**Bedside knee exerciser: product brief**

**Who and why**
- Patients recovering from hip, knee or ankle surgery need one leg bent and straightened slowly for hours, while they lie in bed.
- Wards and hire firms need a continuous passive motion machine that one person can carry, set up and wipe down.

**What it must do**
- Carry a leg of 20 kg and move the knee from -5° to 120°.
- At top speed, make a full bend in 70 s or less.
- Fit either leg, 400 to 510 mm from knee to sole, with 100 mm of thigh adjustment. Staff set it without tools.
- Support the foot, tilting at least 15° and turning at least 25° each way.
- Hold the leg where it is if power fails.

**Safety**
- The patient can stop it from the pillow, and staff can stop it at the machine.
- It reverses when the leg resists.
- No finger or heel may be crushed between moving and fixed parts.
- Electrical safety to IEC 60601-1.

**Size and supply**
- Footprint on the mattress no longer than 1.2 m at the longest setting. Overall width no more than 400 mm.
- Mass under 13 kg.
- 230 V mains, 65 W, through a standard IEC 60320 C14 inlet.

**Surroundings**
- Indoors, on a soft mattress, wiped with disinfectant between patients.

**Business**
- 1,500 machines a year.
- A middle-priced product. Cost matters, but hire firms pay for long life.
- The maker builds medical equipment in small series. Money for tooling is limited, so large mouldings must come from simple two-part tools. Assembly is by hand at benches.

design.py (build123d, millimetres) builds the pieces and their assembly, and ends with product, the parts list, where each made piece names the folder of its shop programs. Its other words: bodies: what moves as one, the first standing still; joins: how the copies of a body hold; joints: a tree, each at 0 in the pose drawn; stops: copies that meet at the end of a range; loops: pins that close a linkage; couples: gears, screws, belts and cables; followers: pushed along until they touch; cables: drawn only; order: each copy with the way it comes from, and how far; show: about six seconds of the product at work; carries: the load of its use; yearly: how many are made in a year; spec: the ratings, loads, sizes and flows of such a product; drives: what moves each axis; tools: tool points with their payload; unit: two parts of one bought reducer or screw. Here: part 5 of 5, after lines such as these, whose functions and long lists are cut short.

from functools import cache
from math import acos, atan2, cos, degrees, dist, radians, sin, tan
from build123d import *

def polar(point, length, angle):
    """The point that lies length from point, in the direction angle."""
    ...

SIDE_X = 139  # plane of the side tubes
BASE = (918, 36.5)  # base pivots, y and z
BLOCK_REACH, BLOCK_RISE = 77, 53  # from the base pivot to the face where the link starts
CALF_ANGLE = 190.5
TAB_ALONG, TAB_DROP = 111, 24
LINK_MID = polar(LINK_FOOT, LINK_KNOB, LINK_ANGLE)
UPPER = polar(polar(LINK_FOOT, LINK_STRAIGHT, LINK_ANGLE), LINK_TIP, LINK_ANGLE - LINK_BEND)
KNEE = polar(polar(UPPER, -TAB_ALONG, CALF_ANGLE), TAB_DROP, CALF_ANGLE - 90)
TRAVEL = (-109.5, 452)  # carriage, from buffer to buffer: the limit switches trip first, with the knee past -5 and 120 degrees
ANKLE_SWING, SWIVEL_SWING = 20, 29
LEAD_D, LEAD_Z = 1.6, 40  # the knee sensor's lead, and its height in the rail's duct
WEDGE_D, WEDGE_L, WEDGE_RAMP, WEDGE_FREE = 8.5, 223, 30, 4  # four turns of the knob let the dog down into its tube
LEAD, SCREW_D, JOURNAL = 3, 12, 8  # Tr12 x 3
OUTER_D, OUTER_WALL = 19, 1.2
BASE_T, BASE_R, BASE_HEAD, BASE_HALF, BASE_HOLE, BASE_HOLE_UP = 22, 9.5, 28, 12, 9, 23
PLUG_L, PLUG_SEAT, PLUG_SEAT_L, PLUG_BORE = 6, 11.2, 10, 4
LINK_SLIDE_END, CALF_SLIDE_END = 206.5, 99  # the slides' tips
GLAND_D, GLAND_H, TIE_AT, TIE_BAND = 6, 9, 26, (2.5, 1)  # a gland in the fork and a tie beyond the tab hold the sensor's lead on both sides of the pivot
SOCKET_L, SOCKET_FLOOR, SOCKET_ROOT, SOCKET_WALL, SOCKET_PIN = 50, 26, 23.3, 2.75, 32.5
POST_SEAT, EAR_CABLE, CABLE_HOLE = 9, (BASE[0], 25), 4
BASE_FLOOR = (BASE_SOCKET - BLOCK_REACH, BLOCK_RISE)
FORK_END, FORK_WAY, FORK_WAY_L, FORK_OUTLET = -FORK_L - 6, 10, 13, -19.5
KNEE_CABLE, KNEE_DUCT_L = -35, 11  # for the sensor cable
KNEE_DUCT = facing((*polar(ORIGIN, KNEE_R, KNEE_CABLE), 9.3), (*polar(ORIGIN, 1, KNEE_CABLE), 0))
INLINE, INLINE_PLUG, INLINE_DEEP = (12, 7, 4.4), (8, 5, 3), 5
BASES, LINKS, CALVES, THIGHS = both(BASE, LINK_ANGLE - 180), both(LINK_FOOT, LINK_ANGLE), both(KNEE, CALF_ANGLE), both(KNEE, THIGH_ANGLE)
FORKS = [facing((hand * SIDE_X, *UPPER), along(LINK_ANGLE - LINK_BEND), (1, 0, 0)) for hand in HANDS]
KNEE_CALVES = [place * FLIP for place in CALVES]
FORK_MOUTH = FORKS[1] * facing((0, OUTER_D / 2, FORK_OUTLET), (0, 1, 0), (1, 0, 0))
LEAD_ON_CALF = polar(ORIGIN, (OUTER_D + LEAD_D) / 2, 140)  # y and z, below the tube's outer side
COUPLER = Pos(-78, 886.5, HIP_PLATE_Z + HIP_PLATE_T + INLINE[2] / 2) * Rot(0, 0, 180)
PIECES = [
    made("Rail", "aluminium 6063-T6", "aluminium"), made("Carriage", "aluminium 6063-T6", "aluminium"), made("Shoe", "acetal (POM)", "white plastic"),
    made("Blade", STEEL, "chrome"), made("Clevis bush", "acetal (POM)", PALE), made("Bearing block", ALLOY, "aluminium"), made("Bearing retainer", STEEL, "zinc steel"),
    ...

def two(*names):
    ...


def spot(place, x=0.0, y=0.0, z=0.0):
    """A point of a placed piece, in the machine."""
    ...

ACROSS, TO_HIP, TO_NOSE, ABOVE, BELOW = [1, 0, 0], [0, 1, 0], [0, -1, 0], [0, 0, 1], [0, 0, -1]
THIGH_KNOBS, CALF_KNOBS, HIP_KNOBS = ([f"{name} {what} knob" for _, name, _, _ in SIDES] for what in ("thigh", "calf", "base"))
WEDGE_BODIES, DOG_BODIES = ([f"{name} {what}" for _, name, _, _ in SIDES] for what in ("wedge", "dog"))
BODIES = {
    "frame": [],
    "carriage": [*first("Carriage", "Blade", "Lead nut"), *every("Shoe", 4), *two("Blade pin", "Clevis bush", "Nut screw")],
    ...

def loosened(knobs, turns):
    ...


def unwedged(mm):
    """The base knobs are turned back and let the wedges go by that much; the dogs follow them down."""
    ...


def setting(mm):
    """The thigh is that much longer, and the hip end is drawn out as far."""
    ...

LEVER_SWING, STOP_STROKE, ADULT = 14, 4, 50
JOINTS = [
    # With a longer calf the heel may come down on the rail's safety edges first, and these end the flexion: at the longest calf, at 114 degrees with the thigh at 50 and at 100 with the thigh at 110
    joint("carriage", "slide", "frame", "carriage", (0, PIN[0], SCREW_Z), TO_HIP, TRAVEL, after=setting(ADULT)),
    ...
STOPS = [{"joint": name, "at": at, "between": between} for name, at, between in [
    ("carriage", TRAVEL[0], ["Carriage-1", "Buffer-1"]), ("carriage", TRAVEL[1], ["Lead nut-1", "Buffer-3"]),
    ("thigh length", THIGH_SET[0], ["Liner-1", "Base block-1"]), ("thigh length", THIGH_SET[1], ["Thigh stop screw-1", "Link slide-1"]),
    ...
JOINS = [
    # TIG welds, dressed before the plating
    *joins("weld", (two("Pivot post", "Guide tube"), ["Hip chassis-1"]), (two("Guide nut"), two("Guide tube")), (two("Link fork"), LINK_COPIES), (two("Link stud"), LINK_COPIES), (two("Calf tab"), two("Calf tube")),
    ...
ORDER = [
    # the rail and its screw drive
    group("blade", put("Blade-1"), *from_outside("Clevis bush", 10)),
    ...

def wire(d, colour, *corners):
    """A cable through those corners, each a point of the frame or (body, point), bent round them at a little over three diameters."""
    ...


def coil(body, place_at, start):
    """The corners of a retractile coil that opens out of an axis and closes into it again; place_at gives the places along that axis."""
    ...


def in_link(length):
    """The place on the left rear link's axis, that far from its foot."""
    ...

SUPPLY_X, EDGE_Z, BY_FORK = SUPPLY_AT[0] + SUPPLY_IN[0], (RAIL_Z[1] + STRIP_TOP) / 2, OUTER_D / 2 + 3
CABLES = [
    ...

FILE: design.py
    wire(LEAD_D, "grey", *[("hip end", at) for at in (spot(COUPLER, INLINE_PLUG[0]), spot(COUPLER, INLINE_PLUG[0] + 9), (-95, *EAR_CABLE), (-121, *EAR_CABLE), (-121, BASE[0] + 20, EAR_CABLE[1] + 4))],
         *[("base blocks", spot(BASES[1], *at)) for at in ((17, BASE_HOLE_UP - 4, 18), (0, BASE_HOLE_UP, 18), (0, BASE_HOLE_UP, 0), BASE_FLOOR, (-BLOCK_REACH, BLOCK_RISE))],
         ("base blocks", spot(LINKS[1], LINK_SLIDE_END)), *coil("rear links", in_link, LINK_SLIDE_END + PLUG_L + 1.5), ("rear links", spot(FORKS[1], 0, 0, FORK_OUTLET)),
         *[("rear links", spot(FORK_MOUTH, x, 0, z)) for x, z in ((0, GLAND_H + 6), (-BY_FORK, GLAND_H + 6), (-BY_FORK, -OUTER_D / 2))], ("rear links", spot(FORKS[1], -BY_FORK)),
         *[("calf", spot(KNEE_CALVES[1], *at)) for at in ((TAB_ALONG + 3, LEAD_ON_CALF[0], BY_FORK), (TAB_ALONG - TIE_AT + 6, *LEAD_ON_CALF), (SOCKET_L + 14, *LEAD_ON_CALF), (SOCKET_L + 2, -11, 9))],
         *[("calf", spot(KNEE_CALVES[1] * KNEE_DUCT, z=z)) for z in (10, 1 - KNEE_DUCT_L)]),
]

THRUST, PEAK, CARRIAGE_SPEED, PAYLOAD = 850, 1020, 8.25, 20  # N at 1.1 N m and at the current limit, mm/s at 165 rpm; kg of leg
product = {
    "name": "Continuous passive motion knee machine",
    "yearly": 1500,
    "pieces": {name: entry for piece in PIECES for name, entry in piece.items()},
    "bodies": BODIES,
    "joins": JOINS,
    "joints": JOINTS,
    "stops": STOPS,
    "loops": [{"between": ["rear links", "calf"], "at": [0, *UPPER], "axis": ACROSS}, {"between": ["short links", "rear links"], "at": [0, *LINK_MID], "axis": ACROSS}],
    "couples": [{"follows": "screw", "drive": "carriage", "ratio": -360 / LEAD, "between": ["Lead screw-1", "Lead nut-1"], "unit": True}],
    "followers": [{"joint": name, "between": [f"Limit lever-{n}", "Carriage-1"], "toward": -1} for n, name in ((1, "foot limit"), (2, "hip limit"))]
    + [{"joint": name, "between": [f"Index dog-{n}", f"Wedge-{n}"], "toward": 1} for n, name in enumerate(DOG_BODIES, 1)],
    "drives": [{"joint": "carriage", "by": ["Motor-1", "Motor shaft-1"], "rated": THRUST, "peak": PEAK, "speed": CARRIAGE_SPEED}],
    "tools": [{"on": "Calf tube-1", "at": [SIDE_X, *polar(KNEE, TAB_ALONG, CALF_ANGLE)], "payload_kg": PAYLOAD}],
    "cables": CABLES,
    "order": ORDER,
    "show": [{"move": {**move, **setting(mm), "carriage": carriage}, "seconds": seconds} for move, mm, carriage, seconds in (
        ({**loosened(THIGH_KNOBS, 3), **unwedged(WEDGE_FREE), **loosened(CALF_KNOBS, 0.5)}, 0, 0, 0.4), ({"calf length": ADULT}, ADULT, 0, 0.8),
        ({**loosened(THIGH_KNOBS + CALF_KNOBS, 0), **unwedged(0)}, ADULT, 0, 0.4), ({"ankle": ANKLE_SWING / 2, "swivel": 20}, ADULT, 0, 0.5), ({"ankle": 0, "swivel": 0}, ADULT, 0, 0.4),
        ({}, ADULT, TRAVEL[0], 0.9), ({}, ADULT, TRAVEL[1], 2.2), ({}, ADULT, 0, 1.6))],
    "carries": [{"on": two("Calf tube", "Thigh tube"), "newtons": 10 * PAYLOAD}],
    "spec": {"size": [None, 950, None], "grams": 11000, "volts": 230, "watts": 65},
}
